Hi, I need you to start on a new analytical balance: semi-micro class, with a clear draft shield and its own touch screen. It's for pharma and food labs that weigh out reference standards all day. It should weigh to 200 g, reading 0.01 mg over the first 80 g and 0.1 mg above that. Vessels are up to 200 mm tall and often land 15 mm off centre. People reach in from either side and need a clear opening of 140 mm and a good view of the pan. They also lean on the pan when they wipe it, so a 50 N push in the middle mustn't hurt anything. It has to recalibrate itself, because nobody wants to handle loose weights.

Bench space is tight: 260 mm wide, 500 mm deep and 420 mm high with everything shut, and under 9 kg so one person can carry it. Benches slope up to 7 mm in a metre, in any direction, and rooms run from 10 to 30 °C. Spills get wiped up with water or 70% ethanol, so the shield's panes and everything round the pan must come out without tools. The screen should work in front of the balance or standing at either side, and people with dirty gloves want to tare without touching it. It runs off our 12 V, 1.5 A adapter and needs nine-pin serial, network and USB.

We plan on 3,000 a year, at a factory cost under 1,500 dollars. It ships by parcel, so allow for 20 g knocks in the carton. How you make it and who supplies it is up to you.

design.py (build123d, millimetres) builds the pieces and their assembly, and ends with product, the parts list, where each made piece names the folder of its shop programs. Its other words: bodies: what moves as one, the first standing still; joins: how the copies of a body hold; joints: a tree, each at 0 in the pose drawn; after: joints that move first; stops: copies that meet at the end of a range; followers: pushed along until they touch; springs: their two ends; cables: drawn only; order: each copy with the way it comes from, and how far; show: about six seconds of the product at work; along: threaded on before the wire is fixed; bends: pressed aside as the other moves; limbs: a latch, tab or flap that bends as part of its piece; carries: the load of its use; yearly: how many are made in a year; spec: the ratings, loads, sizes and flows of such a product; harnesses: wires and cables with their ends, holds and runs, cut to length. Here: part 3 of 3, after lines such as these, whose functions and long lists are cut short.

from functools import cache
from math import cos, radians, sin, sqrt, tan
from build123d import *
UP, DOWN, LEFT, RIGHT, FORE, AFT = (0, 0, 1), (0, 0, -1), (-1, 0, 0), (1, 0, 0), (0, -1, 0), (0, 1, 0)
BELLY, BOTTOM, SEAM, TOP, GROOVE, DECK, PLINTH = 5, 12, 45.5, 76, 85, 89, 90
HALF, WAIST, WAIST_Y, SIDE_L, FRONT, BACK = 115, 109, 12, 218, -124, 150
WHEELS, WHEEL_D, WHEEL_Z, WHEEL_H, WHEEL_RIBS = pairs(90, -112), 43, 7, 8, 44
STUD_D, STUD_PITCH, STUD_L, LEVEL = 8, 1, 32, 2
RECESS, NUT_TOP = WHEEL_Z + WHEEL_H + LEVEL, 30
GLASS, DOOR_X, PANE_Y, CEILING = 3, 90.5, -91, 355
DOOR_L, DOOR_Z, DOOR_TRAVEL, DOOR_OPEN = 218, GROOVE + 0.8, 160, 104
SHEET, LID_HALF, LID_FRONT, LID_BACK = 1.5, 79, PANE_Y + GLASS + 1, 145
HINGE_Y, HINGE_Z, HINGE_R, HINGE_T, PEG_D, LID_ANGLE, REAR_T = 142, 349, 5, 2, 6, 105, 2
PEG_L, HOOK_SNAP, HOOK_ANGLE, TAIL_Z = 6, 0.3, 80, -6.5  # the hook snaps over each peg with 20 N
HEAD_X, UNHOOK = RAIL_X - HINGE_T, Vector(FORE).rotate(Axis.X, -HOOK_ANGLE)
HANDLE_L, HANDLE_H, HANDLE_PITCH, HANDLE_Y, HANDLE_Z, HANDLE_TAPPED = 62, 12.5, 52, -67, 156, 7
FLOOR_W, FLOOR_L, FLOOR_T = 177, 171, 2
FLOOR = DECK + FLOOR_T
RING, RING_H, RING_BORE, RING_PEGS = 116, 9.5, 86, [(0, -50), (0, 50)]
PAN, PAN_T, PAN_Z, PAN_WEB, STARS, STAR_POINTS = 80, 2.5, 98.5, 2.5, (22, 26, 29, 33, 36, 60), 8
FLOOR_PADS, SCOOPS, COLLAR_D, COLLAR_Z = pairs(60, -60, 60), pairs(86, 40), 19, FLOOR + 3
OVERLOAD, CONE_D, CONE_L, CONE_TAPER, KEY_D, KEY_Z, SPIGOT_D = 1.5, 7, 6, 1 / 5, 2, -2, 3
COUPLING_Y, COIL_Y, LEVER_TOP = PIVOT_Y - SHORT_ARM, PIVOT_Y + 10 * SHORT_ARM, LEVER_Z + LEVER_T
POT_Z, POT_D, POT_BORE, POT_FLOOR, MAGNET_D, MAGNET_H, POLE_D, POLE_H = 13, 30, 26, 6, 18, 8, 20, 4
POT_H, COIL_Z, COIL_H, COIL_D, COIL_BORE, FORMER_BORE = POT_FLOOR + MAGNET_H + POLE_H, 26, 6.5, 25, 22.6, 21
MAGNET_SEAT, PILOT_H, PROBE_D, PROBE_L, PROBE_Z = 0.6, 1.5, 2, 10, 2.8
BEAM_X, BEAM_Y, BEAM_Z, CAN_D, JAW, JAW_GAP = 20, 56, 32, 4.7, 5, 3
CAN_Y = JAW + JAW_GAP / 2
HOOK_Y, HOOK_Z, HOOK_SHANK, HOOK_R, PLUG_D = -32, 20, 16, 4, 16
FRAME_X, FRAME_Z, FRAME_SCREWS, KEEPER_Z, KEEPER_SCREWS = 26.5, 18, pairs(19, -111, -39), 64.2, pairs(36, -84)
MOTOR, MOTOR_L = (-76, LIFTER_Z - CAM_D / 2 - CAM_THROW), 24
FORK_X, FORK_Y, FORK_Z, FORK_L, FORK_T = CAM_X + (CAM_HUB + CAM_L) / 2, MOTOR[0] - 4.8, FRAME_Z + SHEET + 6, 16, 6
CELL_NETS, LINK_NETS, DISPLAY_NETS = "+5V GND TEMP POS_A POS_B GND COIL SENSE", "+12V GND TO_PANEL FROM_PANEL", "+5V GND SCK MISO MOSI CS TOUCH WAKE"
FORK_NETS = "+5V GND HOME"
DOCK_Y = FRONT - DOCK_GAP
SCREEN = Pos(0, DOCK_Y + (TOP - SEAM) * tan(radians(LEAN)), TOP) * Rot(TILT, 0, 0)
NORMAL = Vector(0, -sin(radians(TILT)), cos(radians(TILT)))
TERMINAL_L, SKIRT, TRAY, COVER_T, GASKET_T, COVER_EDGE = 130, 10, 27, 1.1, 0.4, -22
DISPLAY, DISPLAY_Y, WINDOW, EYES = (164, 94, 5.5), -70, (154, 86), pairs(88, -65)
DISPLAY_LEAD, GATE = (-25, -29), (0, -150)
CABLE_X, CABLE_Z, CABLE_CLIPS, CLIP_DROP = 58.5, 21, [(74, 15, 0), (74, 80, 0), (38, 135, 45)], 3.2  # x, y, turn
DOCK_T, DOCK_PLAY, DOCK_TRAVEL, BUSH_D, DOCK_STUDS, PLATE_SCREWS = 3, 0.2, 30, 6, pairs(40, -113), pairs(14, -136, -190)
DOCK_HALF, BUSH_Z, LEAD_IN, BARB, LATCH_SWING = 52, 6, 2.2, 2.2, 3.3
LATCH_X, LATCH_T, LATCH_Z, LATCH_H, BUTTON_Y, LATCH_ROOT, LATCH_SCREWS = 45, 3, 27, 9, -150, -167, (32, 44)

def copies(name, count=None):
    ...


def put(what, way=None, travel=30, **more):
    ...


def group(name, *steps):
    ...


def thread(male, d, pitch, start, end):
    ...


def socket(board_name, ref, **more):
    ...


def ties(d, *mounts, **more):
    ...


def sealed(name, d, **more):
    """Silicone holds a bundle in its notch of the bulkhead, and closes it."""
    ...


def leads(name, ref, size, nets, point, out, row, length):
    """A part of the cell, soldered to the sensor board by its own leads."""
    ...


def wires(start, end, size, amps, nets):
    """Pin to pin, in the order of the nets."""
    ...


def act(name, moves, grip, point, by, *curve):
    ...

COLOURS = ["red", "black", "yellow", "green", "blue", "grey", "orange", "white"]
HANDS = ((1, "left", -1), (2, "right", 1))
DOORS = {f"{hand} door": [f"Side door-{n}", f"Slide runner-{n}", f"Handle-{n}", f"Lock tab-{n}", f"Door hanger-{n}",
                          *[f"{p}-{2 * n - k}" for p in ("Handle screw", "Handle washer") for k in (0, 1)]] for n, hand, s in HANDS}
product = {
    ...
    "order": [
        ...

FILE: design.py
        *[group(f"{hand} door", put([f"Slide track-{n}", f"Slide runner-{n}"]), put(f"Door hanger-{n}", (s, 0, 0)), put(f"Side door-{n}", AFT, 230), put(f"Lock tab-{n}", (s, 0, 0)))
          for n, hand, s in HANDS],
        put("Upper housing-1", (0, 0.15, 1), 60), put("Housing screw", DOWN, 60), put("Rear wall-1", UP), put("Wall screw", path=[[0, 0, 15], [0, 40, 0]]),
        put("Floor plate-1", UP, 280),
        *[put(part, (s, 0, 0)) for n, hand, s in HANDS for part in (copies("Rail dowel", 2 * n)[-2:], f"Hinge plate-{n}", f"{hand.title()} rail-1")],
        put("@left door", AFT, 150), put("@right door", AFT, 250),
        *[step for n, hand, s in HANDS for step in (put(copies("Rail screw", 2 * n)[-2:], path=[[-12 * s, 0, 0], [0, 60, 0]]), put(f"{hand.title()} cap-1", UP, 40),
                                                    put(copies("Cap screw", 2 * n)[-2:], path=[[-15 * s, 0, 0], [0, 0, 30]]), put(f"Handle-{n}", (s, 0, 0)),
                                                    *[put(copies(part, 2 * n)[-2:], path=[[-25 * s, 0, 0], [0, 0, 250]]) for part in ("Handle washer", "Handle screw")])],
        put(copies("Lid bumper", 2), UP), put("Front pane-1", path=[[0, -0.15, 0], [0, -1.5, 30]], turn={"at": [0, PANE_Y, GROOVE], "axis": RIGHT, "angle": 3}),
        put("Rear cover-1", AFT, 120), put("Cover screw", AFT, 120),
        *[put(f"Lid peg-{n}", path=[[-15 * s, 0, 0], [0, 0, 30]]) for n, hand, s in HANDS],
        put("Peg screw-1", LEFT, aside=dict.fromkeys(DOORS["left door"], [0, -DOOR_OPEN, 0])), put("Peg screw-2", RIGHT),
        put("Wind ring-1", UP, 280), group("pan", put("Pan-1"), put("Pan cone-1", DOWN), put("Cone pin-1", RIGHT, 50)), put("@pan", UP, 280),
        group("lid", put("Lid-1"), put("Lid hinge-1", DOWN), put("Handle-3", UP),
              put(["Handle washer-5", "Handle washer-6"], DOWN), put(["Handle screw-5", "Handle screw-6"], DOWN)),
        put("@lid", UNHOOK, turn={"at": [0, HINGE_Y, HINGE_Z], "axis": LEFT, "angle": HOOK_ANGLE}),
    ],
    "harnesses": [
        # The leads are the winding's own enamelled ends, with no jacket
        leads("Coil", "J2", "AWG44", "COIL SENSE", Vector(COIL_D / 2, 0, COIL_Z + COIL_H - 0.4).rotate(Axis.Z, -30) + (0, COIL_Y, 0), RIGHT, AFT, 21),
        leads("Null LED", "J3", "AWG32", "+5V LAMP", (BEAM_X, BEAM_Y - CAN_Y - 0.5, BEAM_Z), FORE, UP, 13),
        leads("Photodiode", "J4", "AWG32", "CELL_A +5V CELL_B", (BEAM_X, BEAM_Y + CAN_Y + 0.5, BEAM_Z), AFT, UP, 13),
        leads("Thermistor", "J5", "AWG32", "TEMP GND", (POT_D / 2, COIL_Y, POT_Z + PROBE_Z), RIGHT, AFT, 15),
        {"name": "Cell", "after": "Board screw-4", "holds": sealed("cell", 3.4), "ends": {"main": socket("Main", "J5"), "sensor": socket("Sensor", "J1")},
         "runs": [["main", 20, "notch", 62, [38, 80, 62], [46, 64, 62], "sensor"]], "wires": wires("main", "sensor", "AWG28", 0.02, CELL_NETS)},
        {"name": "Motor", "after": "Board screw-4", "holds": ties(2, 1, 2) | sealed("motor", 2.4), "wires": wires("main", "motor", "AWG26", 0.1, "+12V MOTOR"),
         "ends": {"main": socket("Main", "J8"), "motor": {"on": "Gear motor-1", "by": "solder", "at": [-FRAME_X - SHEET - MOTOR_L, *MOTOR], "out": LEFT, "row": UP, "pitch": 7}},
         "runs": [{"via": ["motor", 65, [-60, -62, 26], "tie 1", 92, "tie 2", 50, "notch", 20, "main"], "cover": "twisted"}]},
        {"name": "Fork", "after": "Fork nut-2", "wires": wires("main", "fork", "AWG28", 0.015, FORK_NETS),
         "holds": ties(1.7, 5) | ties(1.7, 3, 4, after="Board screw-4") | sealed("fork", 2, after="Board screw-4"),
         "ends": {"main": socket("Main", "J6", after="Board screw-4"), "fork": {"on": "Position fork-1", "by": "lead", "at": [FORK_X, FORK_Y - FORK_L, FORK_Z + FORK_T / 2], "out": FORE, "row": RIGHT}},
         "runs": [["fork", 76, [-2, -108, 26], "tie 5"], {"via": ["tie 5", 78, [23.5, -48, 24], [24, -28, 23], "tie 3"], "dressed": True},  # clear of the receiver
                  ["tie 3", 43, "tie 4", 60, "notch", 20, "main"]]},
        {"name": "Display", "after": "Panel screw-4", "runs": [["panel", 40, "display"]], "wires": wires("panel", "display", "AWG28", 0.5, DISPLAY_NETS),
         "ends": {"panel": socket("Terminal", "J2"),
                  "display": {"on": "Display-1", "by": "lead", "at": (SCREEN * Pos(*DISPLAY_LEAD, -COVER_T - GASKET_T - DISPLAY[2])).position, "out": -NORMAL, "row": LEFT, "pitch": 2}}},
        # Pulled from its clips under the base, the cable lets the terminal stand at either side; it plugs in at the rear
        {"name": "Terminal", "after": "Latch screw-4", "ends": {"main": socket("Main", "J7", after="Housing screw-4"), "panel": socket("Terminal", "J1", fitted_in_place=True)},
         "holds": {"grommet": {"by": "Cable grommet-1", "at": [CABLE_X, DOCK_Y - 1.5, CABLE_Z], "along": AFT},
                   **{f"clip {n}": {"by": f"Cable clip-{n}", "at": [x, y, BOTTOM - CLIP_DROP], "along": Vector(AFT).rotate(Axis.Z, turn), "after": "Housing screw-4"}
                      for n, (x, y, turn) in enumerate(CABLE_CLIPS, 1)}},
         "runs": [["panel", 104, [35, -176, 39], [58, -165, 24], "grommet", 175, [60, -80, 8], [92, -35, 7], "clip 1", 66, "clip 2", 75, [62, 117, 8], "clip 3", 90, [42, 178, 16], "main"]],
         "cables": [{"kind": "4x0.14 cable", "d": 3.9, "from": "main", "to": "panel",
                     "cores": [[net, str(k), str(k), COLOURS[k - 1], 0.4] for k, net in enumerate(LINK_NETS.split(), 1)]}]},
    ],
    "spec": {
        "size": [2 * HALF, None, 370], "grams": 7400, "volts": 12, "watts": 6,
        "wetted": ["Pan-1", "Pan cone-1", "Wind ring-1", "Floor plate-1", "Upper housing-1"], "meets": ["water", "ethanol"], "range_c": [10, 30],  # by spills and wiping; ring and housing on their coats
        "loads": [{"on": "Pan-1", "newtons": 2.2, "way": DOWN, "at": [0, 0, PAN_Z + PAN_T]}],
        "acts": [
            act("level the base", "left foot", "Levelling wheel-1", [WHEELS[0][0] - WHEEL_D / 2, WHEELS[0][1], WHEEL_Z + 3],
                [["Foot stud-1", "Lower housing-1"], "the balance's weight on thread and tip"], [0, 45], [-10, 35], [-360 * LEVEL, 35]),
            act("slide the glass shut", "left door", "Handle-1", [-DOOR_X - GLASS - 8, HANDLE_Y + DOOR_OPEN, HANDLE_Z],
                [["Slide runner-1", "Slide track-1"], "grease"], [0, 1.5], [-3, 1], [-DOOR_OPEN, 1]),
            act("slide the glass open", "right door", "Handle-2", [DOOR_X + GLASS + 8, HANDLE_Y, HANDLE_Z],
                [["Slide runner-2", "Slide track-2"], "grease"], [0, 1.5], [3, 1], [DOOR_TRAVEL, 1]),
            act("flip the top glass", "lid", "Handle-3", [0, HANDLE_Y, CEILING + GLASS + 8], ["its weight"], [0, 1.6], [45, 1.1], [86, 0], [LID_ANGLE, -0.5]),
            act("press the pan to its stop", "overload", "Pan-1", [0, 0, PAN_Z + PAN_T], ["Overload spring-1"], [0, 4.5], [-OVERLOAD, 5.2]),
            act("lift the pan", "pan", "Pan-1", [PAN / 2, 0, PAN_Z + 1], ["its weight"], [0, 1], [40, 1]),
            act("lift the wind ring", "ring", "Wind ring-1", [RING_BORE / 2 + 2, 0, FLOOR + 2], ["its weight"], [0, 1], [20, 1]),
            act("lift the floor plate", "floor", "Floor plate-1", [FLOOR_W / 2, SCOOPS[1][1], DECK + 1], ["its weight"], [0, 4.7], [15, 4.7]),
            act("press a release button", "right latch", "Dock latch-2", [79, BUTTON_Y, LATCH_Z + LATCH_H / 2], ["Dock latch-2"], [0, 0], [LATCH_SWING, 5]),
            act("undock the terminal", "terminal", "Top shell-1", (SCREEN * Pos(101.5, -60, -5)).position,
                ["Dock spring-1", *[["Dock plate-1", other] for other in ("Dock spring-1", "Lower housing-1", *copies("Dock bush", 2))]],
                [0, 3], [1, 7], [3, 3.6], [7, 3.6], [8.5, 0.2], [DOCK_TRAVEL, 0.2]),
        ],
    },
    "show": [
        {"light": True, "seconds": 0.5},
        {"move": {"left door": -DOOR_OPEN}, "seconds": 1},
        {"move": {"calibrate": 360}, "seconds": 1.5, "steady": True},
        {"move": {"right door": DOOR_TRAVEL, "lid": LID_ANGLE}, "seconds": 1.5},
        {"move": {"right door": 0, "lid": 0, "left door": 0}, "seconds": 1.5},
    ],
    "carries": [{"on": ["Pan-1"], "newtons": 2.2}],
}
product["pieces"]["Dock spring"]["flexible"] = True
product["pieces"]["Foot stud"]["threads"] = [thread(True, STUD_D, STUD_PITCH, (0, 0, WHEEL_Z + WHEEL_H), (0, 0, STUD_L))]
product["pieces"]["Lower housing"]["threads"] = [thread(False, STUD_D, STUD_PITCH, (*p, RECESS), (*p, NUT_TOP)) for p in WHEELS]
product["pieces"]["Lock tab"]["threads"] = [thread(True, 5, 0.8, (0, 0, -2), (0, 0, -7))]
product["pieces"]["Door hanger"]["threads"] = [thread(True, 5, 0.8, (0, 0, -GLASS), (0, 0, -7))]
product["pieces"]["Hook"]["threads"] = [thread(True, 3, 0.5, (0, 0, 0), (0, 0, -9))]
product["pieces"]["Cell block"]["threads"] = [thread(False, 3, 0.5, (0, HOOK_Y, HOOK_Z), (0, HOOK_Y, HOOK_Z + 7))]
for name in ("Trim screw", "Vane screw", "Lever nut"):  # A4, so that the magnet doesn't pull on the lever
    product["pieces"][name]["material"] = "stainless steel 316"
